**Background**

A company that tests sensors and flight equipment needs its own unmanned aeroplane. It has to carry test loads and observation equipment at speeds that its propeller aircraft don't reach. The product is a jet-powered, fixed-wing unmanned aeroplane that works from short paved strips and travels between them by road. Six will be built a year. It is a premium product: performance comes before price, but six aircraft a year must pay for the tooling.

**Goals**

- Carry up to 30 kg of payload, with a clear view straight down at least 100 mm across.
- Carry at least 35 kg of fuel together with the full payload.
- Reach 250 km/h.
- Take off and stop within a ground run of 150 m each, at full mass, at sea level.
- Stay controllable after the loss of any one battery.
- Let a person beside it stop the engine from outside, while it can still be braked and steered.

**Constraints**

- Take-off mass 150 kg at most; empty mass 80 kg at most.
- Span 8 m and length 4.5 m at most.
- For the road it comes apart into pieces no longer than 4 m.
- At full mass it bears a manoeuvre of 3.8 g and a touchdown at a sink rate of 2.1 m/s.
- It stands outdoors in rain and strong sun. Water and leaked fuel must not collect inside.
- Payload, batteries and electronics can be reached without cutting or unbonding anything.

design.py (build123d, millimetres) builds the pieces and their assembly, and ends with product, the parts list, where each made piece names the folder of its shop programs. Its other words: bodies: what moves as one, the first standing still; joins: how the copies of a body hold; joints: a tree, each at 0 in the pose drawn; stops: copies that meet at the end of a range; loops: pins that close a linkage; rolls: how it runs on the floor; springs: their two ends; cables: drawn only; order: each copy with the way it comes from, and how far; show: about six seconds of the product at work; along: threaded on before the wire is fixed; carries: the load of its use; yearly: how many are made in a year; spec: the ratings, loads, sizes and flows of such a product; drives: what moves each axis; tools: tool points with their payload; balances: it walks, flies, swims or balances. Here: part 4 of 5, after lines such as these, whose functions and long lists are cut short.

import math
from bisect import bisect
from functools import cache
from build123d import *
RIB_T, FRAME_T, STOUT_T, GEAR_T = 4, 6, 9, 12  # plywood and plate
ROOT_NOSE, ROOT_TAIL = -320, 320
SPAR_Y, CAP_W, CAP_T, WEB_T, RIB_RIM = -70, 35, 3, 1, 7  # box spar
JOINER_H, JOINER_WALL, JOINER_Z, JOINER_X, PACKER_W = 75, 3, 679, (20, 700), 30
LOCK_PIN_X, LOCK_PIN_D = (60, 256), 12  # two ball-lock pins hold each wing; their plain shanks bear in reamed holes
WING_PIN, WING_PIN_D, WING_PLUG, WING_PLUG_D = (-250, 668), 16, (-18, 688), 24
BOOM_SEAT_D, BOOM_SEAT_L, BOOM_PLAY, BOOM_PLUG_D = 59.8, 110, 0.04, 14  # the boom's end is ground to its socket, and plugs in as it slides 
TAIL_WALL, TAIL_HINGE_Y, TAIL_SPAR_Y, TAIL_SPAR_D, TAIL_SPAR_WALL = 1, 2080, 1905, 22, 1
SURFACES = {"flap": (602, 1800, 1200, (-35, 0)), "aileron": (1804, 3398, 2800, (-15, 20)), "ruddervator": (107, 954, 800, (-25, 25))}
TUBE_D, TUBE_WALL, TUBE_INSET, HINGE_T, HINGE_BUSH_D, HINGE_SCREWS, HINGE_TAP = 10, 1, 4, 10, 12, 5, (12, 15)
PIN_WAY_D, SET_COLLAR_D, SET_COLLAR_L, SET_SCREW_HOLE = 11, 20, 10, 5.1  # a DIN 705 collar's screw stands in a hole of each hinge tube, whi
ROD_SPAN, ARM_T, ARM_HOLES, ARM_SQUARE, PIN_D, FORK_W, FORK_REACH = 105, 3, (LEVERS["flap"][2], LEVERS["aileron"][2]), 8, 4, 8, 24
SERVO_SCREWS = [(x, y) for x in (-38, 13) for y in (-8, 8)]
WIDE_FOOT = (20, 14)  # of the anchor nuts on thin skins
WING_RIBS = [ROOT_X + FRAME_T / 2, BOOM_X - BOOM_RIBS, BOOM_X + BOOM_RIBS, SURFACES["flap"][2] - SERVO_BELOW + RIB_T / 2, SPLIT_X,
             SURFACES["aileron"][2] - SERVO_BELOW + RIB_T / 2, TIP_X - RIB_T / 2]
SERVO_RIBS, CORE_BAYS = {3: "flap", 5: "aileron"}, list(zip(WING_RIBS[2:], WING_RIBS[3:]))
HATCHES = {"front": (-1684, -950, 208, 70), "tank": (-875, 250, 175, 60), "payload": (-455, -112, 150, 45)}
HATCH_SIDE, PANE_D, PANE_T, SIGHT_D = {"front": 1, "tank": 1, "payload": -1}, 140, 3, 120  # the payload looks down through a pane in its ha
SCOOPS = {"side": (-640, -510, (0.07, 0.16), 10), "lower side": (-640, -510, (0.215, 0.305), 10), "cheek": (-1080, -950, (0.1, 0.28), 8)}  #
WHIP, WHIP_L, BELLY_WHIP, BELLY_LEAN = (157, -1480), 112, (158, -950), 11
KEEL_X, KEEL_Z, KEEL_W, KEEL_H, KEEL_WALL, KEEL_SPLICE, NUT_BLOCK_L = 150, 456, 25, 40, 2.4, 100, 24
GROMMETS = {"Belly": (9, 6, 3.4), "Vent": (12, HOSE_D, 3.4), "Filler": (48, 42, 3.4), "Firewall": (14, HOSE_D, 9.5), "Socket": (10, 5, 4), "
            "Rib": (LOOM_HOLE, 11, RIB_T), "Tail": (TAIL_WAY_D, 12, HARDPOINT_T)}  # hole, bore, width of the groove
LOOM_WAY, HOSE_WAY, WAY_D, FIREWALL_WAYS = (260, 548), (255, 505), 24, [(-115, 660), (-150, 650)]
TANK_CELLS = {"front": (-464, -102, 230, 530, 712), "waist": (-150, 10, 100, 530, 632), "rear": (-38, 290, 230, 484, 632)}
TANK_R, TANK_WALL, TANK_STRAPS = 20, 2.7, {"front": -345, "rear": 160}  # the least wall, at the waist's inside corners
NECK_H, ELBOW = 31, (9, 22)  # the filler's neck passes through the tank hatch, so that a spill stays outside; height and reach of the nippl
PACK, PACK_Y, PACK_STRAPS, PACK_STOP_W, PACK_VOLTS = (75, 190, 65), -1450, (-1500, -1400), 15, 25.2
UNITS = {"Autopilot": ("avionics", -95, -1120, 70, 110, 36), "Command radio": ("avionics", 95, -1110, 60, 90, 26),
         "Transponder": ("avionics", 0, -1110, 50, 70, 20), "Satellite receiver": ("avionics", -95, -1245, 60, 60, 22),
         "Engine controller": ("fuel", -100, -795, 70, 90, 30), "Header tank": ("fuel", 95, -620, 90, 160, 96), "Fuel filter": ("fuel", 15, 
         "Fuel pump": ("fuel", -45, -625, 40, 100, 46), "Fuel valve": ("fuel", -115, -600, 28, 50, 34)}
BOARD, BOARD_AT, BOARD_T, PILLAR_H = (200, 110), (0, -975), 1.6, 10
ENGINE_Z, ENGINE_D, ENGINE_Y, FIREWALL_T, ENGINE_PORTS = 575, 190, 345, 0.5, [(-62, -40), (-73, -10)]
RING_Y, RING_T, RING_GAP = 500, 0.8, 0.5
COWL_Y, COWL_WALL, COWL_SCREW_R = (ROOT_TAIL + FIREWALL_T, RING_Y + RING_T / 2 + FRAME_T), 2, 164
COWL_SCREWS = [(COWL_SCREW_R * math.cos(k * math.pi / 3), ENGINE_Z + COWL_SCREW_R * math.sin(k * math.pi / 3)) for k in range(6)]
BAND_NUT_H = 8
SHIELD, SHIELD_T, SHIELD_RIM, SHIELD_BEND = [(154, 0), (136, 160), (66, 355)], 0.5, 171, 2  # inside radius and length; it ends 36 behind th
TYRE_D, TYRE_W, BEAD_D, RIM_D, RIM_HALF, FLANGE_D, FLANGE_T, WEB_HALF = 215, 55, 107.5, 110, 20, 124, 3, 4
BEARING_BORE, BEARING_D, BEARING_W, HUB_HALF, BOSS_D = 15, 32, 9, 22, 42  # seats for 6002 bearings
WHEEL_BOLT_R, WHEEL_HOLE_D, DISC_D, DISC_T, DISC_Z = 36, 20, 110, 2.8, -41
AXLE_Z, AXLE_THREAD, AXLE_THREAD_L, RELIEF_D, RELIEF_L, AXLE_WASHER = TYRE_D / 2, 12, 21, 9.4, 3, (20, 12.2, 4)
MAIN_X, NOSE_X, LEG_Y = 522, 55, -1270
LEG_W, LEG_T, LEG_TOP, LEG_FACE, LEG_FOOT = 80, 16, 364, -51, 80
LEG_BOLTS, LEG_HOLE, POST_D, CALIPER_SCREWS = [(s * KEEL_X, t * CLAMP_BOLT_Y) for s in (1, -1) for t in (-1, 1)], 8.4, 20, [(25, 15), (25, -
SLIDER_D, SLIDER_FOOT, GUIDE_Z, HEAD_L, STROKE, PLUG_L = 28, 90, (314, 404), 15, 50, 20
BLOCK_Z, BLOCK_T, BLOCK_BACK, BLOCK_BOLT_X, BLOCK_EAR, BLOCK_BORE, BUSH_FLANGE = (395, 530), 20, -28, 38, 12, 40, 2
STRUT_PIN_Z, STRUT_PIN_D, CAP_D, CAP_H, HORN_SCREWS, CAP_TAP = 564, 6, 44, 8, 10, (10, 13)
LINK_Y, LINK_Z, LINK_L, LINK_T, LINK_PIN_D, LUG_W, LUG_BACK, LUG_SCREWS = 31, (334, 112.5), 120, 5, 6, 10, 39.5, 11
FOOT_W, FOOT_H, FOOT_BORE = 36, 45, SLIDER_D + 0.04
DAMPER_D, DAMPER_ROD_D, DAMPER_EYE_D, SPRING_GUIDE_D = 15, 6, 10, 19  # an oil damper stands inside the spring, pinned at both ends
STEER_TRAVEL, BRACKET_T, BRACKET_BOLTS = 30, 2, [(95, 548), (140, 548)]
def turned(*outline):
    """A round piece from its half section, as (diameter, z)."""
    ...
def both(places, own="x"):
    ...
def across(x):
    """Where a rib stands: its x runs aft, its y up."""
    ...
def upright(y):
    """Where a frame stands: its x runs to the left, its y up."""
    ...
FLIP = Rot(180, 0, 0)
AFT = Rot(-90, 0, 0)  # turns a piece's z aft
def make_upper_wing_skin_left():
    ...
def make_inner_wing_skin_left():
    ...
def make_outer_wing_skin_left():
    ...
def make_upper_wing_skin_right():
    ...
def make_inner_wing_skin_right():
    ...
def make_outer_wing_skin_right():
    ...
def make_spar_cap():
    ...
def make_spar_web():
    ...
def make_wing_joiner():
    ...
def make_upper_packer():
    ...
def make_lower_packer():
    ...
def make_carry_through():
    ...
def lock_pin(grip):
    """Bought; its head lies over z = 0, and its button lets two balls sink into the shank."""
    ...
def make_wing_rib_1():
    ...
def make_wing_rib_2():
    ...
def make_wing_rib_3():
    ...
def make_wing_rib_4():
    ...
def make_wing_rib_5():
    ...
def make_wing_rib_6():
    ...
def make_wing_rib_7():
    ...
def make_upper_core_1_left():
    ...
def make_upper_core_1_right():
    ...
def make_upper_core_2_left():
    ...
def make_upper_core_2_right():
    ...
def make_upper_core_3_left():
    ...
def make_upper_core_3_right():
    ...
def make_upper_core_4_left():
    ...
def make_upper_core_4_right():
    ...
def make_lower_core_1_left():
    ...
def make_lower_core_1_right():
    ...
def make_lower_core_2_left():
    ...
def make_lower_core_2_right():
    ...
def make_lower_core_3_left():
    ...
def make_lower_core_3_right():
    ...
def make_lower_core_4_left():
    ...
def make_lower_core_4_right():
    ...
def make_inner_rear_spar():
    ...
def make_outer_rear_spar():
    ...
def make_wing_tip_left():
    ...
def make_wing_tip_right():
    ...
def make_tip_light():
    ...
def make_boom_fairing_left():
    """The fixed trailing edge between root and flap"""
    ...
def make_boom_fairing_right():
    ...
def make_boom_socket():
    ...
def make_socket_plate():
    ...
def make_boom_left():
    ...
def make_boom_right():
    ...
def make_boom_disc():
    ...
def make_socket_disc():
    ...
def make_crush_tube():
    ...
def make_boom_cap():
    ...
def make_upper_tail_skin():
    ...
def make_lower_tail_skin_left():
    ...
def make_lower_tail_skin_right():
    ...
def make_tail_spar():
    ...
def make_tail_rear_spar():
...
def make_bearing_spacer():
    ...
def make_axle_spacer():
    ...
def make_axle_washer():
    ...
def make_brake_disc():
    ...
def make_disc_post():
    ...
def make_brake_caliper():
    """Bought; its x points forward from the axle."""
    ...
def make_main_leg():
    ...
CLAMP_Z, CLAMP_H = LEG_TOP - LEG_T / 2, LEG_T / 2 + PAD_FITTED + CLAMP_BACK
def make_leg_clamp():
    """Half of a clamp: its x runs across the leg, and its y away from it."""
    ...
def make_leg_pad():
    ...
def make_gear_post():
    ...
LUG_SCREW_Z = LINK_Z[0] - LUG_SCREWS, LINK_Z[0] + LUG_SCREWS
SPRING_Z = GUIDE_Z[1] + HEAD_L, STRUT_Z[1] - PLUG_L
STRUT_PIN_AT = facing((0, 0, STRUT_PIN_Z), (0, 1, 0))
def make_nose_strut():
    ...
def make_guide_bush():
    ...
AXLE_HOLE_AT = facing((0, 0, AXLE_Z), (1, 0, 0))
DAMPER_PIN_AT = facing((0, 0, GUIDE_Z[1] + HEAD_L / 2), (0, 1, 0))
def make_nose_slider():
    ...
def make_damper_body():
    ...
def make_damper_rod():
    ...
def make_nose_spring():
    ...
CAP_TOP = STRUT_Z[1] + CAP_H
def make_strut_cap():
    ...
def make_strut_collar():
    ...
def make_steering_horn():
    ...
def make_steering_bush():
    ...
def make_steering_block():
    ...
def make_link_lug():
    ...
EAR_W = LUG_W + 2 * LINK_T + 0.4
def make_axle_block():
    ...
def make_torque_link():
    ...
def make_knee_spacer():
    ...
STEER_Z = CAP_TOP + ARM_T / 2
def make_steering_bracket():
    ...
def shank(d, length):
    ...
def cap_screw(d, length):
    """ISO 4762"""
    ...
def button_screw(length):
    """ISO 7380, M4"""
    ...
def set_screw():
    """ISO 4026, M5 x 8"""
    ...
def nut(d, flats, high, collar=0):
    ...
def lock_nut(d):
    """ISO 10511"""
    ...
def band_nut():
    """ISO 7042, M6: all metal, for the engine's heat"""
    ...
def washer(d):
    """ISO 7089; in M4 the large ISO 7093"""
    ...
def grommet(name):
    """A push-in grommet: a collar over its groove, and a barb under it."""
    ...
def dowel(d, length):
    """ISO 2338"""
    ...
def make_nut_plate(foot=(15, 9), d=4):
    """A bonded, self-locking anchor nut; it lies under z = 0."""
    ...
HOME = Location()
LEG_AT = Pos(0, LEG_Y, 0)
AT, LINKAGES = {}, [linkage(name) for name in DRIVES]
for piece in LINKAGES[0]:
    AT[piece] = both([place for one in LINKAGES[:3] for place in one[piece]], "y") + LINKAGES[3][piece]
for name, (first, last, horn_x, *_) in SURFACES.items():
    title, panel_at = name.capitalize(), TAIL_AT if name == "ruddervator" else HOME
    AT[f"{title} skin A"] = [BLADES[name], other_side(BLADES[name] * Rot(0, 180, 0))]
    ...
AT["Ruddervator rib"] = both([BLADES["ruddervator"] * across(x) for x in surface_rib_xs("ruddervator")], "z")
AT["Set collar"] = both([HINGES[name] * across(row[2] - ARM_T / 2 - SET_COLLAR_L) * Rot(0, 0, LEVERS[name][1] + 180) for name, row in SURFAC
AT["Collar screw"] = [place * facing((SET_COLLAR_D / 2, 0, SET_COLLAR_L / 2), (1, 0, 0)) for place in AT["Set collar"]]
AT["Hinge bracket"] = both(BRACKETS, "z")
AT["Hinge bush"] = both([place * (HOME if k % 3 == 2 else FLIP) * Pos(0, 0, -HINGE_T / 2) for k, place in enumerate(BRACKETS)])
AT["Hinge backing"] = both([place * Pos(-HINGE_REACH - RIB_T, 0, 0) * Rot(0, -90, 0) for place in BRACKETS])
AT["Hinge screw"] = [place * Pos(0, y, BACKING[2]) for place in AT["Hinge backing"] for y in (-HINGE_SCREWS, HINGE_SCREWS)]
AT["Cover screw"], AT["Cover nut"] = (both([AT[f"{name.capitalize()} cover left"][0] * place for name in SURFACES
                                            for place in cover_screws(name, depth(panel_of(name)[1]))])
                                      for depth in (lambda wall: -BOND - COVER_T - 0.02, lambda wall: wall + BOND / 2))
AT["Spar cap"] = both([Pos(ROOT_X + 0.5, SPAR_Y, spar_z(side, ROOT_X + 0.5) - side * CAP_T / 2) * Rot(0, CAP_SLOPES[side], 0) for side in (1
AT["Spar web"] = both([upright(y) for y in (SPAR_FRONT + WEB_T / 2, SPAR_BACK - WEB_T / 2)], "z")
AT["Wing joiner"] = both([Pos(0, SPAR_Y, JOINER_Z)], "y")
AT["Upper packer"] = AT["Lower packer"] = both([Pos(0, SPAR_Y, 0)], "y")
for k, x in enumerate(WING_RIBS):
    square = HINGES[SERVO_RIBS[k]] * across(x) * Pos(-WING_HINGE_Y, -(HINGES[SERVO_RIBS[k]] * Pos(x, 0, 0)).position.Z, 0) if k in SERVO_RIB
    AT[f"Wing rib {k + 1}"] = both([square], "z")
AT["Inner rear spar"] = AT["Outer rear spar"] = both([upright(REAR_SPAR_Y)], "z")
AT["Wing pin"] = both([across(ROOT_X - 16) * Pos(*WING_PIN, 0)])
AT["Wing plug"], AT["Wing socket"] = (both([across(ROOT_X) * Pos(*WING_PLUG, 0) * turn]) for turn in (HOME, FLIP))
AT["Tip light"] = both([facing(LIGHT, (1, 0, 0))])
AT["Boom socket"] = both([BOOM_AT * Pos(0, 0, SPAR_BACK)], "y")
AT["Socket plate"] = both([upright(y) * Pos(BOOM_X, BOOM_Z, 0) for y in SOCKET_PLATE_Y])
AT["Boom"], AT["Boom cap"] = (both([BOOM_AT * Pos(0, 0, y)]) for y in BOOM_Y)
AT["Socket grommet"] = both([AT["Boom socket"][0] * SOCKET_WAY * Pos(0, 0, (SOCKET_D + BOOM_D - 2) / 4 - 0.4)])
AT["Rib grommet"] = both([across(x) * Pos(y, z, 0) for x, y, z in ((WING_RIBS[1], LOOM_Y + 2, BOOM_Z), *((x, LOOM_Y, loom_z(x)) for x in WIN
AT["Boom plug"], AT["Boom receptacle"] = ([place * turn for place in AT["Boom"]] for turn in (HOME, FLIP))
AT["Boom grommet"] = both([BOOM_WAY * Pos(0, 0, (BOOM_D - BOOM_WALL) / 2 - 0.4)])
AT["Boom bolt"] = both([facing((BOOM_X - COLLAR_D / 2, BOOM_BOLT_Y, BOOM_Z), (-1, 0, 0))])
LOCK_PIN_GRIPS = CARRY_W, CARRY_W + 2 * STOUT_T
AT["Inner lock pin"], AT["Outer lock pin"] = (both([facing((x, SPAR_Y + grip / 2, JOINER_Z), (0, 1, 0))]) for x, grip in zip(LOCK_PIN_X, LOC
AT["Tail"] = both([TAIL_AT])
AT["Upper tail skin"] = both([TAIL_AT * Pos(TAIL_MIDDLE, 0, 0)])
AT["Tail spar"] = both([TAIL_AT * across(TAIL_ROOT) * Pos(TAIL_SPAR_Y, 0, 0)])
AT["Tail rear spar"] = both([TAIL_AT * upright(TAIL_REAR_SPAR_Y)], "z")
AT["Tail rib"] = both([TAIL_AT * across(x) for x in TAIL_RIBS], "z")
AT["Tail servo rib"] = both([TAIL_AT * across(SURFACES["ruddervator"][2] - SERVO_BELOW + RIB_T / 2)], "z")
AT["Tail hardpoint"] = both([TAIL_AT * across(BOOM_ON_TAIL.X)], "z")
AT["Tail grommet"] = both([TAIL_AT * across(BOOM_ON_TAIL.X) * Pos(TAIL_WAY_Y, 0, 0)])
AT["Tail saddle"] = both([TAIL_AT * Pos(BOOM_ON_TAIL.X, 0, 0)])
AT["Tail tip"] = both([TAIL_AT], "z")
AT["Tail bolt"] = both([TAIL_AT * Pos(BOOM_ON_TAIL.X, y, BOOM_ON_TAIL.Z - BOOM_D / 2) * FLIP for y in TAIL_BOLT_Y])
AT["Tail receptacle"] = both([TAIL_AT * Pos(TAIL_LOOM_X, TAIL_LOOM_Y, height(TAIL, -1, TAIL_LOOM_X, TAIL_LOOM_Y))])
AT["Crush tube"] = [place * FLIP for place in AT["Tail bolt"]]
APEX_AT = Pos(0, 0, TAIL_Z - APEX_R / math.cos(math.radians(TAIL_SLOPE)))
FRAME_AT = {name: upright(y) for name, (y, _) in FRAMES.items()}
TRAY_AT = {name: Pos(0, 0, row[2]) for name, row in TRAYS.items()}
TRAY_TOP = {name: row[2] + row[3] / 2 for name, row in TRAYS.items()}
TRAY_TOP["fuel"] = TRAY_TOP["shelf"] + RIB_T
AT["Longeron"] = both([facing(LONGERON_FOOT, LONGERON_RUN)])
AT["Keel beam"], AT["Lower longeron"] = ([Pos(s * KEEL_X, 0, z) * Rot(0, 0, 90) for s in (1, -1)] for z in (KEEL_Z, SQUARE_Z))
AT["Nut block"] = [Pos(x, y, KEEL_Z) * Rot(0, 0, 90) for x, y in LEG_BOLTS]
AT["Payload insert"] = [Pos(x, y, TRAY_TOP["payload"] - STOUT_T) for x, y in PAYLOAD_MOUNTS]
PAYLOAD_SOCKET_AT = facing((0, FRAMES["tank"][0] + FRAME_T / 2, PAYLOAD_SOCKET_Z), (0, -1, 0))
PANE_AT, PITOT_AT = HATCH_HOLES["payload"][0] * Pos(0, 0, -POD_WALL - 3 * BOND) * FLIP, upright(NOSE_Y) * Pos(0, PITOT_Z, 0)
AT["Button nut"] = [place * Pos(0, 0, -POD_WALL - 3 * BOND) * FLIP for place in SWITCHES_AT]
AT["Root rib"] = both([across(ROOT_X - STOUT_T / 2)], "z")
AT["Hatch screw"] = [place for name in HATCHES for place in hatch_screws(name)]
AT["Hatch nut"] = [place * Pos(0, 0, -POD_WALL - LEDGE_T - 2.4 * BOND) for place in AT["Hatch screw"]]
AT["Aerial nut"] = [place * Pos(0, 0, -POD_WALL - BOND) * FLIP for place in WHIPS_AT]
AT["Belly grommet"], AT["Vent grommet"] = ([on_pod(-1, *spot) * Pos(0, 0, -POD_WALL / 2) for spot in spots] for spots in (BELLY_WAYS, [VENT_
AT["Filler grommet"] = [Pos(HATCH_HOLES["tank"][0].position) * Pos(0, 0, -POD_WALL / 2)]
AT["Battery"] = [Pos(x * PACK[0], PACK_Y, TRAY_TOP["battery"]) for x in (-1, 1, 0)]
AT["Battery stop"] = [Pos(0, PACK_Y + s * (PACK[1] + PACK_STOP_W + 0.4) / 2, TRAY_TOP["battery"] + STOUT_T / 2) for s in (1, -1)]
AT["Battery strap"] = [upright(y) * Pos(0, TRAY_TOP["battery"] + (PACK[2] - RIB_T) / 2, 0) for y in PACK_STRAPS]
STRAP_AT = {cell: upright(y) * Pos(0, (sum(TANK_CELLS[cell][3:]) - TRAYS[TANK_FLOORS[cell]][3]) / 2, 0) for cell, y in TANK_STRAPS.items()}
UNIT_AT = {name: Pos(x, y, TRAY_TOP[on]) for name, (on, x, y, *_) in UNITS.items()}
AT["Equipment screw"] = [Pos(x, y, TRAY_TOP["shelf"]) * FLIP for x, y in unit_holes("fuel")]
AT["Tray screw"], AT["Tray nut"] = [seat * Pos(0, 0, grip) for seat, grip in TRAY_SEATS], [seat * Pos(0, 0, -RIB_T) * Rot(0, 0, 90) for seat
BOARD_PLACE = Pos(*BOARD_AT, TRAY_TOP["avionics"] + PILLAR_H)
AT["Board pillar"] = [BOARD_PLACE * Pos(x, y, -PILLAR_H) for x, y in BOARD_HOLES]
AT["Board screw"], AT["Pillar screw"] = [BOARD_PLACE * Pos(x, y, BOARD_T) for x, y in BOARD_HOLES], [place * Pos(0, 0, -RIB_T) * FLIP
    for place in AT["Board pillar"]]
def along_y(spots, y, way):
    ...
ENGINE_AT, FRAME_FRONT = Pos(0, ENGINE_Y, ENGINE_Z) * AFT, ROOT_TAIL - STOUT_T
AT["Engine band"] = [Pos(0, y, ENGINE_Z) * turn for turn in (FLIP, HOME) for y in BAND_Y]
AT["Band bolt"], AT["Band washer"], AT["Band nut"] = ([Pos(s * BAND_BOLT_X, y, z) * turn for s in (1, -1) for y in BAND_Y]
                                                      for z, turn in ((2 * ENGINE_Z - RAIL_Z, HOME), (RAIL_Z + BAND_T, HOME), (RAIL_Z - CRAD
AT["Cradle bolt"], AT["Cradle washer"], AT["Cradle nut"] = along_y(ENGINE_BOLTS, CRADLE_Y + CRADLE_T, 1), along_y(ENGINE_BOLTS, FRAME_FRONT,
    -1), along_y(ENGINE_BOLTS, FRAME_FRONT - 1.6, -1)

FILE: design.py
AT["Firewall grommet"] = along_y(FIREWALL_WAYS, (FRAME_FRONT + COWL_Y[0]) / 2, 1)
AT["Cowl screw"], AT["Cowl nut"] = along_y(COWL_SCREWS, COWL_Y[1] + SHIELD_T, 1), along_y(COWL_SCREWS, RING_Y - RING_T / 2, 1)

WHEELS = ["left main wheel", "right main wheel", "left nose wheel", "right nose wheel"]
WHEEL_AT = [Plane((s * x, y, AXLE_Z), x_dir=(0, -1, 0), z_dir=(s, 0, 0)).location for x, y in ((MAIN_X, 0), (NOSE_X, LEG_Y)) for s in (1, -1)]
MAINS, NOSES = WHEEL_AT[:2], WHEEL_AT[2:]
AT["Wheel half"] = [wheel * turn for wheel in WHEEL_AT for turn in (HOME, Rot(0, 180, 0))]
AT["Bearing"] = [half * Pos(0, 0, HUB_HALF - BEARING_W) for half in AT["Wheel half"]]
AT["Bearing spacer"] = [wheel * Pos(0, 0, BEARING_W - HUB_HALF) for wheel in WHEEL_AT]
AT["Main wheel bolt"], AT["Nose wheel bolt"] = ([wheel * Pos(x, y, z) * FLIP for wheel in wheels for x, y in WHEEL_BOLTS]
                                                for wheels, z in ((MAINS, DISC_Z), (NOSES, -WEB_HALF)))
AT["Wheel nut"] = [wheel * Pos(x, y, WEB_HALF) for wheel in WHEEL_AT for x, y in WHEEL_BOLTS]
AT["Disc post"] = [wheel * Pos(x, y, DISC_Z + DISC_T) for wheel in MAINS for x, y in WHEEL_BOLTS]
AT["Axle washer"] = [*(wheel * Pos(0, 0, HUB_HALF) for wheel in WHEEL_AT), *(wheel * Pos(0, 0, LEG_FACE - LEG_T) * FLIP for wheel in MAINS)]
AT["Axle nut"] = [place * Pos(0, 0, AXLE_WASHER[2]) for place in AT["Axle washer"]]
AT["Caliper screw"] = [wheel * Pos(x, y, LEG_FACE - LEG_T - 6) * FLIP for wheel in MAINS for x, y in CALIPER_SCREWS]
AT["Gear post"], AT["Leg bolt"] = ([Pos(x, y, CLAMP_Z) * turn * Pos(0, 0, CLAMP_H) for x, y in LEG_BOLTS] for turn in (HOME, FLIP))
AT["Leg clamp"] = [across(s * KEEL_X) * Pos(0, CLAMP_Z, 0) * turn for turn in (HOME, FLIP) for s in (1, -1)]
AT["Leg pad"] = [Pos(s * KEEL_X, 0, CLAMP_Z) * turn * Pos(0, 0, LEG_T / 2) for turn in (HOME, FLIP) for s in (1, -1)]

GEAR_FACE = LEG_Y + BLOCK_BACK
AT["Steering block"] = [LEG_AT * Pos(0, 0, z) for z in BLOCK_Z]
AT["Steering bush"] = [place * turn * Pos(0, 0, -BLOCK_T / 2) for place, turn in zip(AT["Steering block"], (HOME, FLIP))]
AT["Block bolt"], AT["Block washer"], AT["Block nut"] = along_y(BLOCK_BOLTS, GEAR_FACE + BLOCK_EAR, 1), along_y(BLOCK_BOLTS, GEAR_FACE - GEAR_T,
    -1), along_y(BLOCK_BOLTS, GEAR_FACE - GEAR_T - 1.6, -1)
AT["Bracket bolt"], AT["Bracket nut"] = along_y(BRACKET_BOLTS, GEAR_FACE - GEAR_T, -1), along_y(BRACKET_BOLTS, GEAR_FACE + BRACKET_T, 1)
KNEE = (LINK_Y + math.sqrt(LINK_L**2 - ((LINK_Z[0] - LINK_Z[1]) / 2) ** 2), sum(LINK_Z) / 2)
LINK_PINS = [((LINK_Y, LINK_Z[0]), EAR_W / 2 - 0.1), (KNEE, EAR_W / 2 + LINK_T + 0.1), ((LINK_Y, LINK_Z[1]), EAR_W / 2 + LINK_T + 0.1)]  # place and half grip
AT["Torque link"] = [LEG_AT * across(s * (half - LINK_T / 2)) * Pos(y, z, 0) * Rot(0, 0, math.degrees(math.atan2(KNEE[1] - z, KNEE[0] - y)))
                     for (y, z), half in LINK_PINS[::2] for s in (1, -1)]
AT["Link pin"], AT["Link clip"] = ([LEG_AT * across(x(half)) * Pos(y, z, 0) * Rot(0, 0, 180) for (y, z), half in LINK_PINS]
                                   for x in (lambda half: half, lambda half: -half - 0.82))


def copies(piece, places):
    return [place * piece for place in places]


if __name__ == "__main__":
    assembly = Compound(children=[
        make_lower_shell(),  # Lower shell-1
        make_upper_shell(),  # Upper shell-1
        make_front_hatch(),  # Front hatch-1
        make_tank_hatch(),  # Tank hatch-1
        make_payload_hatch(),  # Payload hatch-1
        PANE_AT * make_sensor_pane(),  # Sensor pane-1
        make_front_ledge(),  # Front ledge-1
        make_tank_ledge(),  # Tank ledge-1
        make_payload_ledge(),  # Payload ledge-1
        *copies(button_screw(12), AT["Hatch screw"]),  # Hatch screw
        *copies(make_nut_plate(), AT["Hatch nut"]),  # Hatch nut
        make_nose_cap(),  # Nose cap-1
        PITOT_AT * make_pitot_tube(),  # Pitot tube-1
        make_side_scoop_left(),  # Side scoop left-1
        make_side_scoop_right(),  # Side scoop right-1
        make_lower_side_scoop_left(),  # Lower side scoop left-1
        make_lower_side_scoop_right(),  # Lower side scoop right-1
        make_cheek_scoop_left(),  # Cheek scoop left-1
        make_cheek_scoop_right(),  # Cheek scoop right-1
        *copies(aerial(0), WHIPS_AT[:2]),  # Whip aerial
        WHIPS_AT[2] * aerial(BELLY_LEAN),  # Belly aerial-1
        *copies(nut(6, 10, 3.2), AT["Aerial nut"]),  # Aerial nut
        STOP_BUTTON_AT * make_stop_button(),  # Stop button-1
        MASTER_SWITCH_AT * make_master_switch(),  # Master switch-1
        *copies(nut(16, 19, 3), AT["Button nut"]),  # Button nut
        FRAME_AT["nose"] * make_nose_frame(),  # Nose frame-1
        FRAME_AT["battery"] * make_battery_frame(),  # Battery frame-1
        FRAME_AT["gear"] * make_nose_gear_frame(),  # Nose gear frame-1
        FRAME_AT["bay"] * make_bay_frame(),  # Bay frame-1
        FRAME_AT["tank"] * make_tank_frame(),  # Tank frame-1
        FRAME_AT["front spar"] * make_front_spar_frame(),  # Front spar frame-1
        FRAME_AT["rear spar"] * make_rear_spar_frame(),  # Rear spar frame-1
        FRAME_AT["engine"] * make_engine_frame(),  # Engine frame-1
        TRAY_AT["battery"] * make_battery_tray(),  # Battery tray-1
        TRAY_AT["avionics"] * make_avionics_tray(),  # Avionics tray-1
        TRAY_AT["shelf"] * make_fuel_shelf(),  # Fuel shelf-1
        Pos(0, 0, TRAY_TOP["shelf"]) * make_fuel_tray(),  # Fuel tray-1
        *copies(button_screw(16), AT["Tray screw"]),  # Tray screw
        *copies(make_nut_plate(), AT["Tray nut"]),  # Tray nut
        TRAY_AT["payload"] * make_payload_tray(),  # Payload tray-1
        TRAY_AT["floor"] * make_tank_floor(),  # Tank floor-1
        *copies(make_payload_insert(), AT["Payload insert"]),  # Payload insert

        PAYLOAD_SOCKET_AT * connector(FRAME_T),  # Payload socket-1
        *copies(make_keel_beam(), AT["Keel beam"]),  # Keel beam
        *copies(make_nut_block(), AT["Nut block"]),  # Nut block
        *copies(make_lower_longeron(), AT["Lower longeron"]),  # Lower longeron
        *copies(make_longeron(), AT["Longeron"]),  # Longeron
        Pos(0, SPAR_Y, JOINER_Z) * make_carry_through(),  # Carry-through-1
        *copies(make_root_rib(), AT["Root rib"]),  # Root rib
        *copies(connector(STOUT_T), AT["Wing socket"]),  # Wing socket
        *copies(make_battery(), AT["Battery"]),  # Battery
        *copies(make_battery_stop(), AT["Battery stop"]),  # Battery stop
        *copies(strap(3 * PACK[0], PACK[2] + RIB_T, 0.1), AT["Battery strap"]),  # Battery strap
        UNIT_AT["Autopilot"] * unit("Autopilot"),  # Autopilot-1
        UNIT_AT["Command radio"] * unit("Command radio"),  # Command radio-1
        UNIT_AT["Transponder"] * unit("Transponder"),  # Transponder-1
        UNIT_AT["Satellite receiver"] * unit("Satellite receiver"),  # Satellite receiver-1
        UNIT_AT["Engine controller"] * unit("Engine controller"),  # Engine controller-1
        UNIT_AT["Header tank"] * unit("Header tank"),  # Header tank-1
        UNIT_AT["Fuel filter"] * unit("Fuel filter"),  # Fuel filter-1
        UNIT_AT["Fuel pump"] * unit("Fuel pump"),  # Fuel pump-1
        UNIT_AT["Fuel valve"] * unit("Fuel valve"),  # Fuel valve-1
        *copies(button_screw(10), AT["Equipment screw"]),  # Equipment screw
        BOARD_PLACE * make_power_board(),  # Power board-1
        *copies(make_board_pillar(), AT["Board pillar"]),  # Board pillar
        *copies(cap_screw(3, 6), AT["Board screw"]),  # Board screw
        *copies(cap_screw(3, 8), AT["Pillar screw"]),  # Pillar screw
        make_fuel_tank(),  # Fuel tank-1
        FILLER_AT * make_filler_neck(),  # Filler neck-1
        FILLER_AT * make_filler_cap(),  # Filler cap-1
        OUTLET_AT * tank_fitting(TANK_CELLS["rear"][4] - TANK_CELLS["rear"][3] - 8),  # Tank outlet-1
        VENT_AT * tank_fitting(8),  # Tank vent-1
        STRAP_AT["front"] * tank_strap("front"),  # Front tank strap-1
        STRAP_AT["rear"] * tank_strap("rear"),  # Rear tank strap-1
        upright(ROOT_TAIL + FIREWALL_T / 2) * make_firewall(),  # Firewall-1
        make_cradle_left(),  # Cradle left-1
        make_cradle_right(),  # Cradle right-1
        *copies(cap_screw(8, 25), AT["Cradle bolt"]),  # Cradle bolt
        *copies(washer(8), AT["Cradle washer"]),  # Cradle washer
        *copies(lock_nut(8), AT["Cradle nut"]),  # Cradle nut
        *copies(make_engine_band(), AT["Engine band"]),  # Engine band
        *copies(cap_screw(6, 16), AT["Band bolt"]),  # Band bolt
        *copies(washer(6), AT["Band washer"]),  # Band washer
        *copies(band_nut(), AT["Band nut"]),  # Band nut
        ENGINE_AT * make_turbojet(),  # Turbojet-1
        ENGINE_AT * make_intake_screen(),  # Intake screen-1
        ENGINE_AT * make_turbojet_rotor(),  # Turbojet rotor-1
        make_upper_cowl(),  # Upper cowl-1
        make_lower_cowl(),  # Lower cowl-1
        upright(COWL_FORMER_Y) * make_cowl_former(),  # Cowl former-1
        upright(COWL_RING_Y) * make_cowl_ring(),  # Cowl ring-1
        upright(RING_Y) * make_shield_ring(),  # Shield ring-1
        Pos(0, COWL_Y[1], ENGINE_Z) * AFT * make_heat_shield(),  # Heat shield-1
        *copies(button_screw(16), AT["Cowl screw"]),  # Cowl screw
        *copies(make_nut_plate(), AT["Cowl nut"]),  # Cowl nut
        *copies(make_spar_cap(), AT["Spar cap"]),  # Spar cap
        *copies(make_spar_web(), AT["Spar web"]),  # Spar web
        *copies(make_wing_joiner(), AT["Wing joiner"]),  # Wing joiner
        *copies(make_upper_packer(), AT["Upper packer"]),  # Upper packer
        *copies(make_lower_packer(), AT["Lower packer"]),  # Lower packer
        *copies(lock_pin(LOCK_PIN_GRIPS[0]), AT["Inner lock pin"]),  # Inner lock pin
        *copies(lock_pin(LOCK_PIN_GRIPS[1]), AT["Outer lock pin"]),  # Outer lock pin
        *copies(dowel(WING_PIN_D, 30), AT["Wing pin"]),  # Wing pin
        *copies(connector(FRAME_T), AT["Wing plug"]),  # Wing plug
        *copies(make_wing_rib_1(), AT["Wing rib 1"]),  # Wing rib 1
        *copies(make_wing_rib_2(), AT["Wing rib 2"]),  # Wing rib 2
        *copies(make_wing_rib_3(), AT["Wing rib 3"]),  # Wing rib 3
        *copies(make_wing_rib_4(), AT["Wing rib 4"]),  # Wing rib 4
        *copies(make_wing_rib_5(), AT["Wing rib 5"]),  # Wing rib 5
        *copies(make_wing_rib_6(), AT["Wing rib 6"]),  # Wing rib 6
        *copies(make_wing_rib_7(), AT["Wing rib 7"]),  # Wing rib 7
        *copies(make_inner_rear_spar(), AT["Inner rear spar"]),  # Inner rear spar
        *copies(make_outer_rear_spar(), AT["Outer rear spar"]),  # Outer rear spar
        make_upper_core_1_left(),  # Upper core 1 left-1
        make_upper_core_1_right(),  # Upper core 1 right-1
        make_upper_core_2_left(),  # Upper core 2 left-1
        make_upper_core_2_right(),  # Upper core 2 right-1
        make_upper_core_3_left(),  # Upper core 3 left-1
        make_upper_core_3_right(),  # Upper core 3 right-1
        make_upper_core_4_left(),  # Upper core 4 left-1
        make_upper_core_4_right(),  # Upper core 4 right-1
        make_lower_core_1_left(),  # Lower core 1 left-1
        make_lower_core_1_right(),  # Lower core 1 right-1
        make_lower_core_2_left(),  # Lower core 2 left-1
        make_lower_core_2_right(),  # Lower core 2 right-1
        make_lower_core_3_left(),  # Lower core 3 left-1
        make_lower_core_3_right(),  # Lower core 3 right-1
        make_lower_core_4_left(),  # Lower core 4 left-1
        make_lower_core_4_right(),  # Lower core 4 right-1
        make_upper_wing_skin_left(),  # Upper wing skin left-1
        make_upper_wing_skin_right(),  # Upper wing skin right-1
        make_inner_wing_skin_left(),  # Inner wing skin left-1
        make_inner_wing_skin_right(),  # Inner wing skin right-1
        make_outer_wing_skin_left(),  # Outer wing skin left-1
        make_outer_wing_skin_right(),  # Outer wing skin right-1
        make_wing_tip_left(),  # Wing tip left-1
        make_wing_tip_right(),  # Wing tip right-1
        AT["Tip light"][0] * make_tip_light(),  # Red light-1
        AT["Tip light"][1] * make_tip_light(),  # Green light-1
        make_boom_fairing_left(),  # Boom fairing left-1
        make_boom_fairing_right(),  # Boom fairing right-1
        *copies(make_boom_socket(), AT["Boom socket"]),  # Boom socket
        *copies(make_socket_plate(), AT["Socket plate"]),  # Socket plate
        AT["Boom"][0] * make_boom_left(),  # Boom left-1
        AT["Boom"][1] * make_boom_right(),  # Boom right-1
        *copies(make_boom_disc(), AT["Boom plug"]),  # Boom disc
        *copies(make_socket_disc(), AT["Boom receptacle"]),  # Socket disc
        *copies(connector(RIB_T, BOOM_PLUG_D), AT["Boom plug"]),  # Boom plug
        *copies(connector(RIB_T, BOOM_PLUG_D), AT["Boom receptacle"]),  # Boom receptacle
        *copies(connector(1.5 * TAIL_WALL, BOOM_PLUG_D), AT["Tail receptacle"]),  # Tail receptacle
        *copies(cap_screw(6, 75), AT["Boom bolt"]),  # Boom bolt
        *copies(make_boom_cap(), AT["Boom cap"]),  # Boom cap
        *copies(make_crush_tube(), AT["Crush tube"]),  # Crush tube
        *copies(make_tail_saddle(), AT["Tail saddle"]),  # Tail saddle
        *copies(cap_screw(6, 80), AT["Tail bolt"]),  # Tail bolt
        APEX_AT * make_tail_apex(),  # Tail apex-1
        *copies(make_tail_spar(), AT["Tail spar"]),  # Tail spar
        *copies(make_tail_rear_spar(), AT["Tail rear spar"]),  # Tail rear spar
        *copies(make_tail_rib(), AT["Tail rib"]),  # Tail rib
        *copies(make_tail_servo_rib(), AT["Tail servo rib"]),  # Tail servo rib
        *copies(make_tail_hardpoint(), AT["Tail hardpoint"]),  # Tail hardpoint
        *copies(make_upper_tail_skin(), AT["Upper tail skin"]),  # Upper tail skin
        AT["Tail"][0] * make_lower_tail_skin_left(),  # Lower tail skin left-1
        AT["Tail"][1] * make_lower_tail_skin_right(),  # Lower tail skin right-1
        *copies(make_tail_tip(), AT["Tail tip"]),  # Tail tip
        *copies(make_flap_skin_a(), AT["Flap skin A"]),  # Flap skin A
        *copies(make_flap_skin_b(), AT["Flap skin B"]),  # Flap skin B
        *copies(make_flap_tube(), AT["Flap tube"]),  # Flap tube
        *copies(make_flap_horn(), AT["Flap horn"]),  # Flap horn
        *copies(make_flap_inner_rib(), AT["Flap inner rib"]),  # Flap inner rib
        *copies(make_flap_outer_rib(), AT["Flap outer rib"]),  # Flap outer rib
        *copies(make_flap_middle_rib(), AT["Flap middle rib"]),  # Flap middle rib
        *copies(make_flap_inner_core(), AT["Flap core"]),  # Flap inner core
        *copies(make_flap_outer_core(), AT["Flap core"]),  # Flap outer core
        *copies(make_aileron_skin_a(), AT["Aileron skin A"]),  # Aileron skin A
        *copies(make_aileron_skin_b(), AT["Aileron skin B"]),  # Aileron skin B
        *copies(make_aileron_tube(), AT["Aileron tube"]),  # Aileron tube
        *copies(make_aileron_horn(), AT["Aileron horn"]),  # Aileron horn
        *copies(make_aileron_inner_rib(), AT["Aileron inner rib"]),  # Aileron inner rib
        *copies(make_aileron_outer_rib(), AT["Aileron outer rib"]),  # Aileron outer rib
        *copies(make_aileron_middle_rib(), AT["Aileron middle rib"]),  # Aileron middle rib
        *copies(make_aileron_inner_core(), AT["Aileron core"]),  # Aileron inner core
        *copies(make_aileron_outer_core(), AT["Aileron core"]),  # Aileron outer core
        *copies(make_ruddervator_skin_a(), AT["Ruddervator skin A"]),  # Ruddervator skin A
        *copies(make_ruddervator_skin_b(), AT["Ruddervator skin B"]),  # Ruddervator skin B
        *copies(make_ruddervator_tube(), AT["Ruddervator tube"]),  # Ruddervator tube
        *copies(make_ruddervator_horn(), AT["Ruddervator horn"]),  # Ruddervator horn
        *copies(make_ruddervator_rib(), AT["Ruddervator rib"]),  # Ruddervator rib
        *copies(make_ruddervator_inner_core(), AT["Ruddervator core"]),  # Ruddervator inner core
        *copies(make_ruddervator_outer_core(), AT["Ruddervator core"]),  # Ruddervator outer core
        *copies(make_set_collar(), AT["Set collar"]),  # Set collar
        *copies(set_screw(), AT["Collar screw"]),  # Collar screw
        *copies(make_hinge_bracket(), AT["Hinge bracket"]),  # Hinge bracket
        *copies(make_hinge_bush(), AT["Hinge bush"]),  # Hinge bush
        *copies(make_hinge_backing(), AT["Hinge backing"]),  # Hinge backing
        *copies(button_screw(16), AT["Hinge screw"]),  # Hinge screw
        make_flap_cover_left(),  # Flap cover left-1
        make_flap_cover_right(),  # Flap cover right-1
        make_aileron_cover_left(),  # Aileron cover left-1
        make_aileron_cover_right(),  # Aileron cover right-1
        AT["Tail"][0] * make_ruddervator_cover_left(),  # Ruddervator cover left-1
        AT["Tail"][1] * make_ruddervator_cover_right(),  # Ruddervator cover right-1
        *copies(button_screw(8), AT["Cover screw"]),  # Cover screw
        *copies(make_nut_plate(WIDE_FOOT), AT["Cover nut"]),  # Cover nut
        *copies(make_servo(), AT["Servo"]),  # Servo
        *copies(make_servo_output(), AT["Servo output"]),  # Servo output
        *copies(button_screw(10), AT["Servo screw"]),  # Servo screw
        *copies(make_servo_arm(), AT["Servo arm"]),  # Servo arm
        *copies(washer(4), AT["Arm washer"]),  # Arm washer
        *copies(button_screw(8), AT["Arm screw"]),  # Arm screw
        *copies(turned(*shank(4, 70), (0, 0)), AT["Pushrod"]),  # Pushrod
        *copies(make_fork(), AT["Fork"]),  # Fork
        *copies(nut(4, 7, 2.2), AT["Rod nut"]),  # Rod nut
        *copies(clevis_pin(PIN_D, FORK_W, 3.2, 0.6), AT["Fork pin"]),  # Fork pin
        *copies(e_clip(3.2, 7, 0.6), AT["Fork clip"]),  # Fork clip
        make_main_leg(),  # Main leg-1
        *copies(make_gear_post(), AT["Gear post"]),  # Gear post
        *copies(make_leg_clamp(), AT["Leg clamp"]),  # Leg clamp
        *copies(make_leg_pad(), AT["Leg pad"]),  # Leg pad
        *copies(cap_screw(8, 130), AT["Leg bolt"]),  # Leg bolt
        *copies(make_main_axle(), MAINS),  # Main axle
        LEG_AT * AXLE_HOLE_AT * make_nose_axle(),  # Nose axle-1
        *copies(make_axle_spacer(), [wheel * Pos(0, 0, FOOT_W / 2 - NOSE_X) for wheel in NOSES]),  # Axle spacer
        *copies(make_axle_washer(), AT["Axle washer"]),  # Axle washer
        *copies(lock_nut(AXLE_THREAD), AT["Axle nut"]),  # Axle nut
        *copies(make_wheel_half(), AT["Wheel half"]),  # Wheel half
        *copies(make_tyre(), WHEEL_AT),  # Tyre
        *copies(bearing_ring(BEARING_BORE, 20.4), AT["Bearing"]),  # Bearing inner ring
        *copies(bearing_ring(20.6, BEARING_D), AT["Bearing"]),  # Bearing outer ring
        *copies(make_bearing_spacer(), AT["Bearing spacer"]),  # Bearing spacer
        *copies(cap_screw(5, 55), AT["Main wheel bolt"]),  # Main wheel bolt
        *copies(cap_screw(5, 16), AT["Nose wheel bolt"]),  # Nose wheel bolt
        *copies(lock_nut(5), AT["Wheel nut"]),  # Wheel nut
        *copies(make_brake_disc(), [wheel * Pos(0, 0, DISC_Z + DISC_T / 2) for wheel in MAINS]),  # Brake disc
        *copies(make_disc_post(), AT["Disc post"]),  # Disc post
        *copies(make_brake_caliper(), MAINS),  # Brake caliper
        *copies(cap_screw(5, 20), AT["Caliper screw"]),  # Caliper screw
        *copies(make_steering_block(), AT["Steering block"]),  # Steering block
        *copies(make_steering_bush(), AT["Steering bush"]),  # Steering bush
        *copies(cap_screw(6, 35), AT["Block bolt"]),  # Block bolt
        *copies(washer(6), AT["Block washer"]),  # Block washer
        *copies(lock_nut(6), AT["Block nut"]),  # Block nut
        LEG_AT * make_steering_bracket(),  # Steering bracket-1
        *copies(button_screw(20), AT["Bracket bolt"]),  # Bracket bolt
        *copies(lock_nut(4), AT["Bracket nut"]),  # Bracket nut
        LEG_AT * make_nose_strut(),  # Nose strut-1
        LEG_AT * make_guide_bush(),  # Guide bush-1
        LEG_AT * make_nose_slider(),  # Nose slider-1
        LEG_AT * Pos(0, 0, SPRING_Z[0]) * make_nose_spring(),  # Nose spring-1
        LEG_AT * make_damper_body(),  # Damper body-1
        LEG_AT * make_damper_rod(),  # Damper rod-1
        LEG_AT * DAMPER_PIN_AT * Pos(0, 0, -14) * dowel(STRUT_PIN_D, 28),  # Damper pin-1
        LEG_AT * make_strut_collar(),  # Strut collar-1
        LEG_AT * make_strut_cap(),  # Strut cap-1
        LEG_AT * STRUT_PIN_AT * Pos(0, 0, -20) * dowel(STRUT_PIN_D, 40),  # Strut pin-1
        LEG_AT * Pos(0, 0, STEER_Z) * Rot(0, 0, 90) * make_steering_horn(),  # Steering horn-1
        *copies(cap_screw(4, 10), [LEG_AT * Pos(x, 0, CAP_TOP + ARM_T) for x in (HORN_SCREWS, -HORN_SCREWS)]),  # Horn screw
        LEG_AT * Pos(0, 0, LINK_Z[0]) * make_link_lug(),  # Link lug-1
        *copies(cap_screw(4, 25), along_y([(0, z) for z in LUG_SCREW_Z], LEG_Y + LUG_BACK, 1)),  # Lug screw
        LEG_AT * Pos(0, 0, SLIDER_FOOT + FOOT_H / 2) * make_axle_block(),  # Axle block-1
        *copies(make_torque_link(), AT["Torque link"]),  # Torque link
        LEG_AT * across(-LUG_W / 2) * Pos(*KNEE, 0) * make_knee_spacer(),  # Knee spacer-1
        AT["Link pin"][0] * clevis_pin(LINK_PIN_D, 2 * LINK_PINS[0][1], 5, 0.7),  # Short link pin-1
        *copies(clevis_pin(LINK_PIN_D, 2 * LINK_PINS[1][1], 5, 0.7), AT["Link pin"][1:]),  # Long link pin
        *copies(e_clip(5, 11, 0.7), AT["Link clip"]),  # Link clip
        *copies(grommet("Belly"), AT["Belly grommet"]),  # Belly grommet
        *copies(grommet("Vent"), AT["Vent grommet"]),  # Vent grommet
        *copies(grommet("Filler"), AT["Filler grommet"]),  # Filler grommet
        *copies(grommet("Firewall"), AT["Firewall grommet"]),  # Firewall grommet
        *copies(grommet("Socket"), AT["Socket grommet"]),  # Socket grommet
        *copies(grommet("Boom"), AT["Boom grommet"]),  # Boom grommet
        *copies(grommet("Rib"), AT["Rib grommet"]),  # Rib grommet
        *copies(grommet("Tail"), AT["Tail grommet"]),  # Tail grommet
    ])


# The product
def every(piece, count=None):
    return [f"{piece}-{k + 1}" for k in range(count or len(AT[piece]))]


def share(piece, k, size):
    """The k-th lot of `size` copies."""
    return [f"{piece}-{k * size + i + 1}" for i in range(size)]


def point(place):
    return [round(v, 3) for v in place.position]


def way(place, local=(0, 0, 1)):
    return [round(v, 5) for v in (place * Pos(local)).position - place.position]


def made(material, finish, *names):
    return {name: {"folder": name.lower().replace(" ", "_").replace("-", "_"), "material": material, "finish": finish} for name in names}


def standard(size, *names):
    return {name: {"bought": size} for name in names}


def bought(name, material, finish, grams, threads=()):
    return {"bought": name, "material": material, "finish": finish, "grams": grams, **({"threads": list(threads)} if threads else {})}


def thread(d, start, end, male=False, pitch=None):
    return {"male": male, "d": d, "pitch": pitch or PITCH[d], "from": [round(v, 3) for v in Vector(start)], "to": [round(v, 3) for v in Vector(end)]}


def pair(*names):
    return [f"{name} {side}" for name in names for side in ("left", "right")]


GREY, SILVER, BLACK = "#aeb6b8 paint", "anodised aluminium", "#1c1c1e paint"
TITLES = [name.capitalize() for name in SURFACES]
SCOOP_NAMES = [f"{name.capitalize()} scoop" for name in SCOOPS]
FRAME_NAMES = ["Nose frame", "Battery frame", "Nose gear frame", "Bay frame", "Tank frame", "Front spar frame", "Rear spar frame", "Engine frame"]
CORE_NAMES = {half: [f"{half} core {k + 1}" for k in range(len(CORE_BAYS))] for half in ("Upper", "Lower")}
RIB_NAMES = [f"Wing rib {k + 1}" for k in range(len(WING_RIBS))]
UNIT_RATINGS = {"Autopilot": ("autopilot 24 V 5 W with inertial sensors, pitot and static ports, and CAN servo outputs", "aluminium", "#d8641e paint", 220),
                "Command radio": ("command and telemetry radio 24 V 6 W with backup receiver", "aluminium", BLACK, 140),
                "Transponder": ("mode S transponder 24 V 2 W", "aluminium", "#30508c paint", 70),
                "Satellite receiver": ("GNSS receiver with aerial and compass 5 V 0.5 W", "PC", "white plastic", 70),
                "Engine controller": ("turbine control unit 24 V 25 A with pump, valve, starter and igniter outputs", "aluminium", BLACK, 200),
                "Header tank": ("air-trap header tank 0.9 l", "HDPE", "white plastic", 190),
                "Fuel filter": ("in-line fuel filter 25 um", "aluminium", SILVER, 60),
                "Fuel pump": ("gear fuel pump 24 V 60 W 2 l/min", "aluminium", BLACK, 280),
                "Fuel valve": ("solenoid fuel valve, normally closed, 24 V 4 W", "brass", "brass", 90)}
SERVO = "sealed brushless servo actuator 24 V 36 W, 300:1, magnetic encoder, CAN"
ENGINE = "turbojet engine 500 N with 24 V 300 W starter motor, 80 W glow igniter, start-fuel valve, speed pick-up and thermocouple"
DAMPER = f"hydraulic damper {DAMPER_D} mm with eyes, stroke {STROKE}, 800 N"

pieces = {
    **made("ASA", GREY, "Lower shell", "Upper shell", *(f"{name.capitalize()} {part}" for name in HATCHES for part in ("hatch", "ledge")), "Upper tail skin",
           *pair("Upper wing skin", "Inner wing skin", "Outer wing skin", "Lower tail skin"),
           *(f"{title} skin {half}" for title in TITLES for half in "AB")),
    **made("foam", "#e4dcc0 foam", *pair(*CORE_NAMES["Upper"], *CORE_NAMES["Lower"]), *(f"{title} {end} core" for title in TITLES for end in ("inner", "outer"))),
    **made("PC", GREY, "Upper cowl", "Lower cowl"),
    **made("phenolic laminate", "#6a4424 plastic", "Cowl former", "Cowl ring"),

    **made("PA12", GREY, "Nose cap", "Boom cap", "Tail saddle", "Tail apex", "Tail tip",
           *pair(*SCOOP_NAMES, "Wing tip", "Boom fairing", *(f"{title} cover" for title in TITLES))),
    **made("plywood", "birch", *FRAME_NAMES, *RIB_NAMES[3:], "Battery tray", "Avionics tray", "Fuel shelf", "Fuel tray", "Payload tray", "Tank floor",
           "Upper packer", "Lower packer", "Battery stop", "Root rib", "Inner rear spar", "Outer rear spar", "Tail rear spar", "Boom disc", "Socket disc",
           "Tail rib", "Tail servo rib", *(f"{title} {end} rib" for title in TITLES[:2] for end in ("inner", "outer", "middle")), "Ruddervator rib"),
    **made("aluminium 7075-T6", "aluminium", "Spar cap", "Spar web", "Wing joiner", "Carry-through", *RIB_NAMES[:3], "Socket plate", "Keel beam", "Nut block",
           "Leg clamp", "Servo arm"),
    **made("aluminium 6061-T6", "aluminium", "Longeron", "Lower longeron", "Boom socket", "Crush tube", "Tail spar", "Tail hardpoint",
           *(f"{title} {part}" for title in TITLES for part in ("tube", "horn")), "Hinge bracket", "Hinge backing", "Gear post", "Axle spacer",
           "Bearing spacer", "Disc post", "Wheel half", "Steering block", "Strut collar", "Strut cap", "Steering horn", "Knee spacer"),
    **made("aluminium 6061-T6", "black anodised aluminium", "Link lug", "Axle block"),
    **made("aluminium 6061-T6", GREY, *pair("Boom")),
    **made("aluminium 7075-T6", BLACK, "Main leg"),
    **made("rubber NR", "black rubber", "Leg pad"),
    **made("aluminium 7075-T6", "black anodised aluminium", "Nose strut", "Torque link"),
    **made("aluminium 7075-T6", "#70767a anodised aluminium", "Nose slider"),
    **made("aluminium 5052-H32", "aluminium", "Steering bracket"),
    **made("phosphor bronze", "bronze", "Guide bush"),
    **made("alloy steel 42CrMo4", "zinc steel", "Main axle", "Nose axle", "Axle washer"),
    **made("stainless steel 304", "stainless steel", "Firewall", *pair("Cradle"), "Engine band", "Shield ring", "Heat shield"),
    **made("stainless steel 420", "stainless steel", "Brake disc"),
    **made("spring steel", "blackened steel", "Nose spring"),
    **made("HDPE", "white plastic", "Fuel tank"),
    **made("FR4", "green", "Power board"),
    # Screws in tapped holes take a threadlocker, which stays unlisted
    **standard("ISO7380 M4x8", "Cover screw", "Arm screw"), **standard("ISO7380 M4x10", "Equipment screw", "Servo screw"),
    **standard("ISO7380 M4x12", "Hatch screw"), **standard("ISO7380 M4x16", "Tray screw", "Hinge screw", "Cowl screw"), **standard("ISO7380 M4x20", "Bracket bolt"),
    **standard("ISO4762 M3x6", "Board screw"), **standard("ISO4762 M3x8", "Pillar screw"), **standard("ISO4026 M5x8", "Collar screw"),
    **standard("ISO4762 M4x10", "Horn screw"), **standard("ISO4762 M4x25", "Lug screw"),
    **standard("ISO4762 M5x16", "Nose wheel bolt"), **standard("ISO4762 M5x20", "Caliper screw"), **standard("ISO4762 M5x55", "Main wheel bolt"),
    **standard("ISO4762 M6x16", "Band bolt"), **standard("ISO4762 M6x35", "Block bolt"),
    **standard("ISO4762 M6x75", "Boom bolt"), **standard("ISO4762 M6x80", "Tail bolt"), **standard("ISO4762 M8x25", "Cradle bolt"),
    **standard("ISO4762 M8x130", "Leg bolt"), **standard("ISO2338 6x28", "Damper pin"),
    **standard("ISO10511 M4", "Bracket nut"), **standard("ISO10511 M5", "Wheel nut"), **standard("ISO10511 M6", "Block nut"),
    **standard("ISO10511 M8", "Cradle nut"), **standard("ISO10511 M12", "Axle nut"),
    **standard("ISO4035 M4", "Rod nut"), **standard("ISO4035 M6", "Aerial nut"), **standard("ISO7089 M6", "Block washer", "Band washer"),
    **standard("ISO7089 M8", "Cradle washer"), **standard("ROD M4x70", "Pushrod"),
    **standard("ISO2338 16x30", "Wing pin"), **standard("ISO2338 6x40", "Strut pin"), **standard("DIN6799 3.2", "Fork clip"),
    **standard("DIN6799 5", "Link clip"), **standard("BEARING 6002", "Bearing inner ring", "Bearing outer ring"),
    **{name: bought("bonded self-locking anchor nut M4" + foot, "stainless steel", "stainless steel", 2, [thread(4, (0, 0, 0), (0, 0, -5))])
       for name, foot in (("Hatch nut", ""), ("Tray nut", ""), ("Cover nut", ", wide foot"))},
    "Cowl nut": bought("weld-on self-locking anchor nut M4", "stainless steel", "stainless steel", 2, [thread(4, (0, 0, 0), (0, 0, -5))]),
    "Band nut": bought("all-metal lock nut ISO 7042 M6", "stainless steel", "stainless steel", 3, [thread(6, (0, 0, 0), (0, 0, BAND_NUT_H))]),
    "Payload insert": bought("bonded threaded insert M6, 10 x 9", "stainless steel", "stainless steel", 3.5, [thread(6, (0, 0, 0), (0, 0, STOUT_T))]),
    **{f"{end} lock pin": bought(f"ball-lock pin {LOCK_PIN_D} x {grip}, hardened, 140 kN in double shear", "stainless steel", "stainless steel", grams)
       for end, grip, grams in zip(("Inner", "Outer"), LOCK_PIN_GRIPS, (65, 80))},
    "Damper body": bought(DAMPER, "steel", "black steel", 75), "Damper rod": bought(DAMPER, "steel", "chrome", 25),
    "Sensor pane": bought(f"toughened glass disc {PANE_D} x {PANE_T}", "glass", "clear", 115),
    "Arm washer": bought("large washer ISO 7093, 4.3 x 12 x 1", "stainless steel", "stainless steel", 0.8),
    "Set collar": bought("set collar DIN 705, 10 x 20 x 10", "aluminium", "aluminium", 6,
                         [thread(5, (SET_COLLAR_D / 2, 0, SET_COLLAR_L / 2), (TUBE_D / 2, 0, SET_COLLAR_L / 2))]),
    **{name: bought(*UNIT_RATINGS[name], [thread(4, (x, y, 0), (x, y, 8)) for x, y in unit_screws(name) if row[0] == "fuel"]) for name, row in UNITS.items()},
    **{name: bought("keyed circular connector, 12 pins, 10 A", "PA6", "black plastic", 18) for name in ("Wing plug", "Wing socket", "Payload socket")},
    **{name: bought("keyed circular connector, 6 pins, 5 A", "PA6", "black plastic", 6) for name in ("Boom plug", "Boom receptacle", "Tail receptacle")},
    **{f"{colour} light": bought(f"{colour.lower()} LED position light 24 V 2 W", "PC", f"{colour.lower()} plastic", 14) for colour in ("Red", "Green")},
    **{name: bought(kind, "TPU", "black plastic", 25, [thread(6, (0, 0, 0), (0, 0, -12), True)])
       for name, kind in (("Whip aerial", "whip aerial 900 MHz"), ("Belly aerial", "swivel whip aerial 1090 MHz"))},
    **{f"{name} grommet": bought(f"cable grommet, hole {hole}, bore {bore}",
                                 *(("silicone", "black silicone") if name == "Firewall" else ("rubber NBR", "black rubber")), 1)
       for name, (hole, bore, _) in GROMMETS.items()},
    "Pitot tube": bought("pitot-static probe 10 mm", "aluminium", "aluminium", 30),
    "Stop button": bought("latching stop button 16 mm, 24 V 5 A, one normally closed and two normally open contacts", "stainless steel", "red plastic", 22,
                          [thread(16, (0, 0, 0), (0, 0, -16), True)]),
    "Master switch": bought("key switch 16 mm, 24 V 2 A, three poles", "stainless steel", "stainless steel", 28, [thread(16, (0, 0, 0), (0, 0, -16), True)]),
    "Button nut": bought("panel nut M16x1", "brass", "nickel", 3, [thread(16, (0, 0, 0), (0, 0, 3))]),
    "Battery": bought("lithium-ion battery pack 25.2 V 12 Ah with 30 A fuse, protection board and thermistor", "PVC", "#28489c plastic", 1750),
    "Battery strap": bought("webbing strap 25 mm with cam buckle, 0.7 m", "fabric", "black fabric", 30),
    **{f"{cell.capitalize()} tank strap": bought("webbing strap 25 mm with cam buckle, 1.4 m", "fabric", "black fabric", 55) for cell in TANK_STRAPS},
    "Board pillar": bought("hexagon spacer M3 x 10", "brass", "brass", 2, [thread(3, (0, 0, 0), (0, 0, PILLAR_H))]),
    "Filler neck": bought("spin-weld filler neck 42 mm", "HDPE", "white plastic", 22, [thread(36, (0, 0, NECK_H), (0, 0, 12), False, 3)]),
    "Filler cap": bought("flush fuel cap M36 with seal", "HDPE", "red plastic", 18, [thread(36, (0, 0, NECK_H - 12), (0, 0, NECK_H), True, 3)]),
    "Tank outlet": bought("spin-weld elbow for 5 mm hose, with dip tube", "HDPE", "white plastic", 10),
    "Tank vent": bought("spin-weld elbow for 5 mm hose", "HDPE", "white plastic", 4),
    "Turbojet": bought(ENGINE, "stainless steel", "stainless steel", 5000), "Turbojet rotor": bought(ENGINE, "stainless steel", "steel", 900),
    "Intake screen": bought("turbojet intake screen 132 mm", "stainless steel", "stainless steel", 45),
    "Servo": bought(SERVO, "aluminium", "black anodised aluminium", 300, [thread(4, (x, y, 0), (x, y, -9)) for x, y in SERVO_SCREWS]),
    "Servo output": bought(SERVO, "steel", "steel", 20, [thread(4, (0, 0, OUTPUT_END), (0, 0, OUTPUT_END - 9))]),
    "Fork": bought("fork end DIN 71752 4x16", "steel", "zinc steel", 7, [thread(4, (FORK_REACH, 0, 0), (FORK_REACH - 8, 0, 0))]),
    "Fork pin": bought("grooved clevis pin 4 x 8", "steel", "zinc steel", 1.3),
    "Short link pin": bought("grooved clevis pin 6 x 20", "steel", "zinc steel", 6),
    "Long link pin": bought("grooved clevis pin 6 x 31", "steel", "zinc steel", 8),
    "Hinge bush": bought("flanged plain bush 10 x 12 x 10", "acetal (POM)", "#d8c878 plastic", 1),
    "Steering bush": bought("flanged plain bush 36 x 40 x 20", "acetal (POM)", "#d8c878 plastic", 9),
    "Tyre": bought("pneumatic tyre 215 x 55 with tube and angled valve", "rubber", "black rubber", 420),
    "Brake caliper": bought("electric disc brake caliper 24 V 20 W, 30 N m on a 110 mm disc", "aluminium", "black anodised aluminium", 240),
}
pieces["Engine band"]["flexible"] = True
AXLE_THREADS = {name: [thread(AXLE_THREAD, (0, 0, end + s * AXLE_THREAD_L), (0, 0, end + s * RELIEF_L), True) for end, s in zip(ends, (-1, 1))]
                for name, ends in (("Main axle", MAIN_AXLE_ENDS), ("Nose axle", (-NOSE_AXLE_END, NOSE_AXLE_END)))}
for name in AXLE_THREADS:
    pieces[name]["threads"] = AXLE_THREADS[name]

bodies, joins, joints, loops, drives = {"airframe": []}, [], [], [], []


def join(kind, host, *guests):
    joins.extend([guest, host, kind] for guest in guests)


def hinge(name, on, at, axis, **more):
    joints.append({"name": name, "type": "hinge", "on": on, "moves": name, "at": at, "axis": axis, **more})


def put(*names, come=None, travel=30, **more):
    return {"put": list(names), **({"from": list(come), "travel": travel} if come else {}), **more}


def group(name, steps_):
    return {"group": name, "steps": steps_}


def each(piece, names, travel=20, local=(0, 0, 1)):
    """One step a copy, along its own axis."""
    return [put(name, come=way(AT[piece][int(name.rpartition("-")[2]) - 1], local), travel=travel) for name in names]


AIR_LOAD = 60  # N on the middle of an air scoop's roof, at an estimated 250 km/h
SCOOP_ROOFS = [point(place) for y0, y1, shares, high in SCOOPS.values() for place in both([Pos(on_flank((y0 + y1) / 2, sum(shares) / 2, high))])]
UP, DOWN, AHEAD, BEHIND = (0, 0, 1), (0, 0, -1), (0, -1, 0), (0, 1, 0)


def servo_steps(k):
    """The servo goes in from behind its rib or bracket, then its arm."""
    out = way(AT["Servo"][k])
    return [put(f"Servo-{k + 1}", f"Servo output-{k + 1}", come=[-v for v in out], travel=20), put(*share("Servo screw", k, 4), come=out, travel=15),
            put(f"Servo arm-{k + 1}", come=out, travel=10), put(f"Arm washer-{k + 1}", come=out, travel=5), put(f"Arm screw-{k + 1}", come=out, travel=12)]


def rod_group(k):
    forks, nuts = share("Fork", k, 2), share("Rod nut", k, 2)
    return group(f"rod {k + 1}", [put(f"Pushrod-{k + 1}"), *each("Rod nut", nuts, 12, (0, 0, -1)), *each("Fork", forks, 10, (-1, 0, 0))])


def pin_steps(k, end):
    return [*each("Fork pin", [share("Fork pin", k, 2)[end]], 13), *each("Fork clip", [share("Fork clip", k, 2)[end]], 8, (-1, 0, 0))]
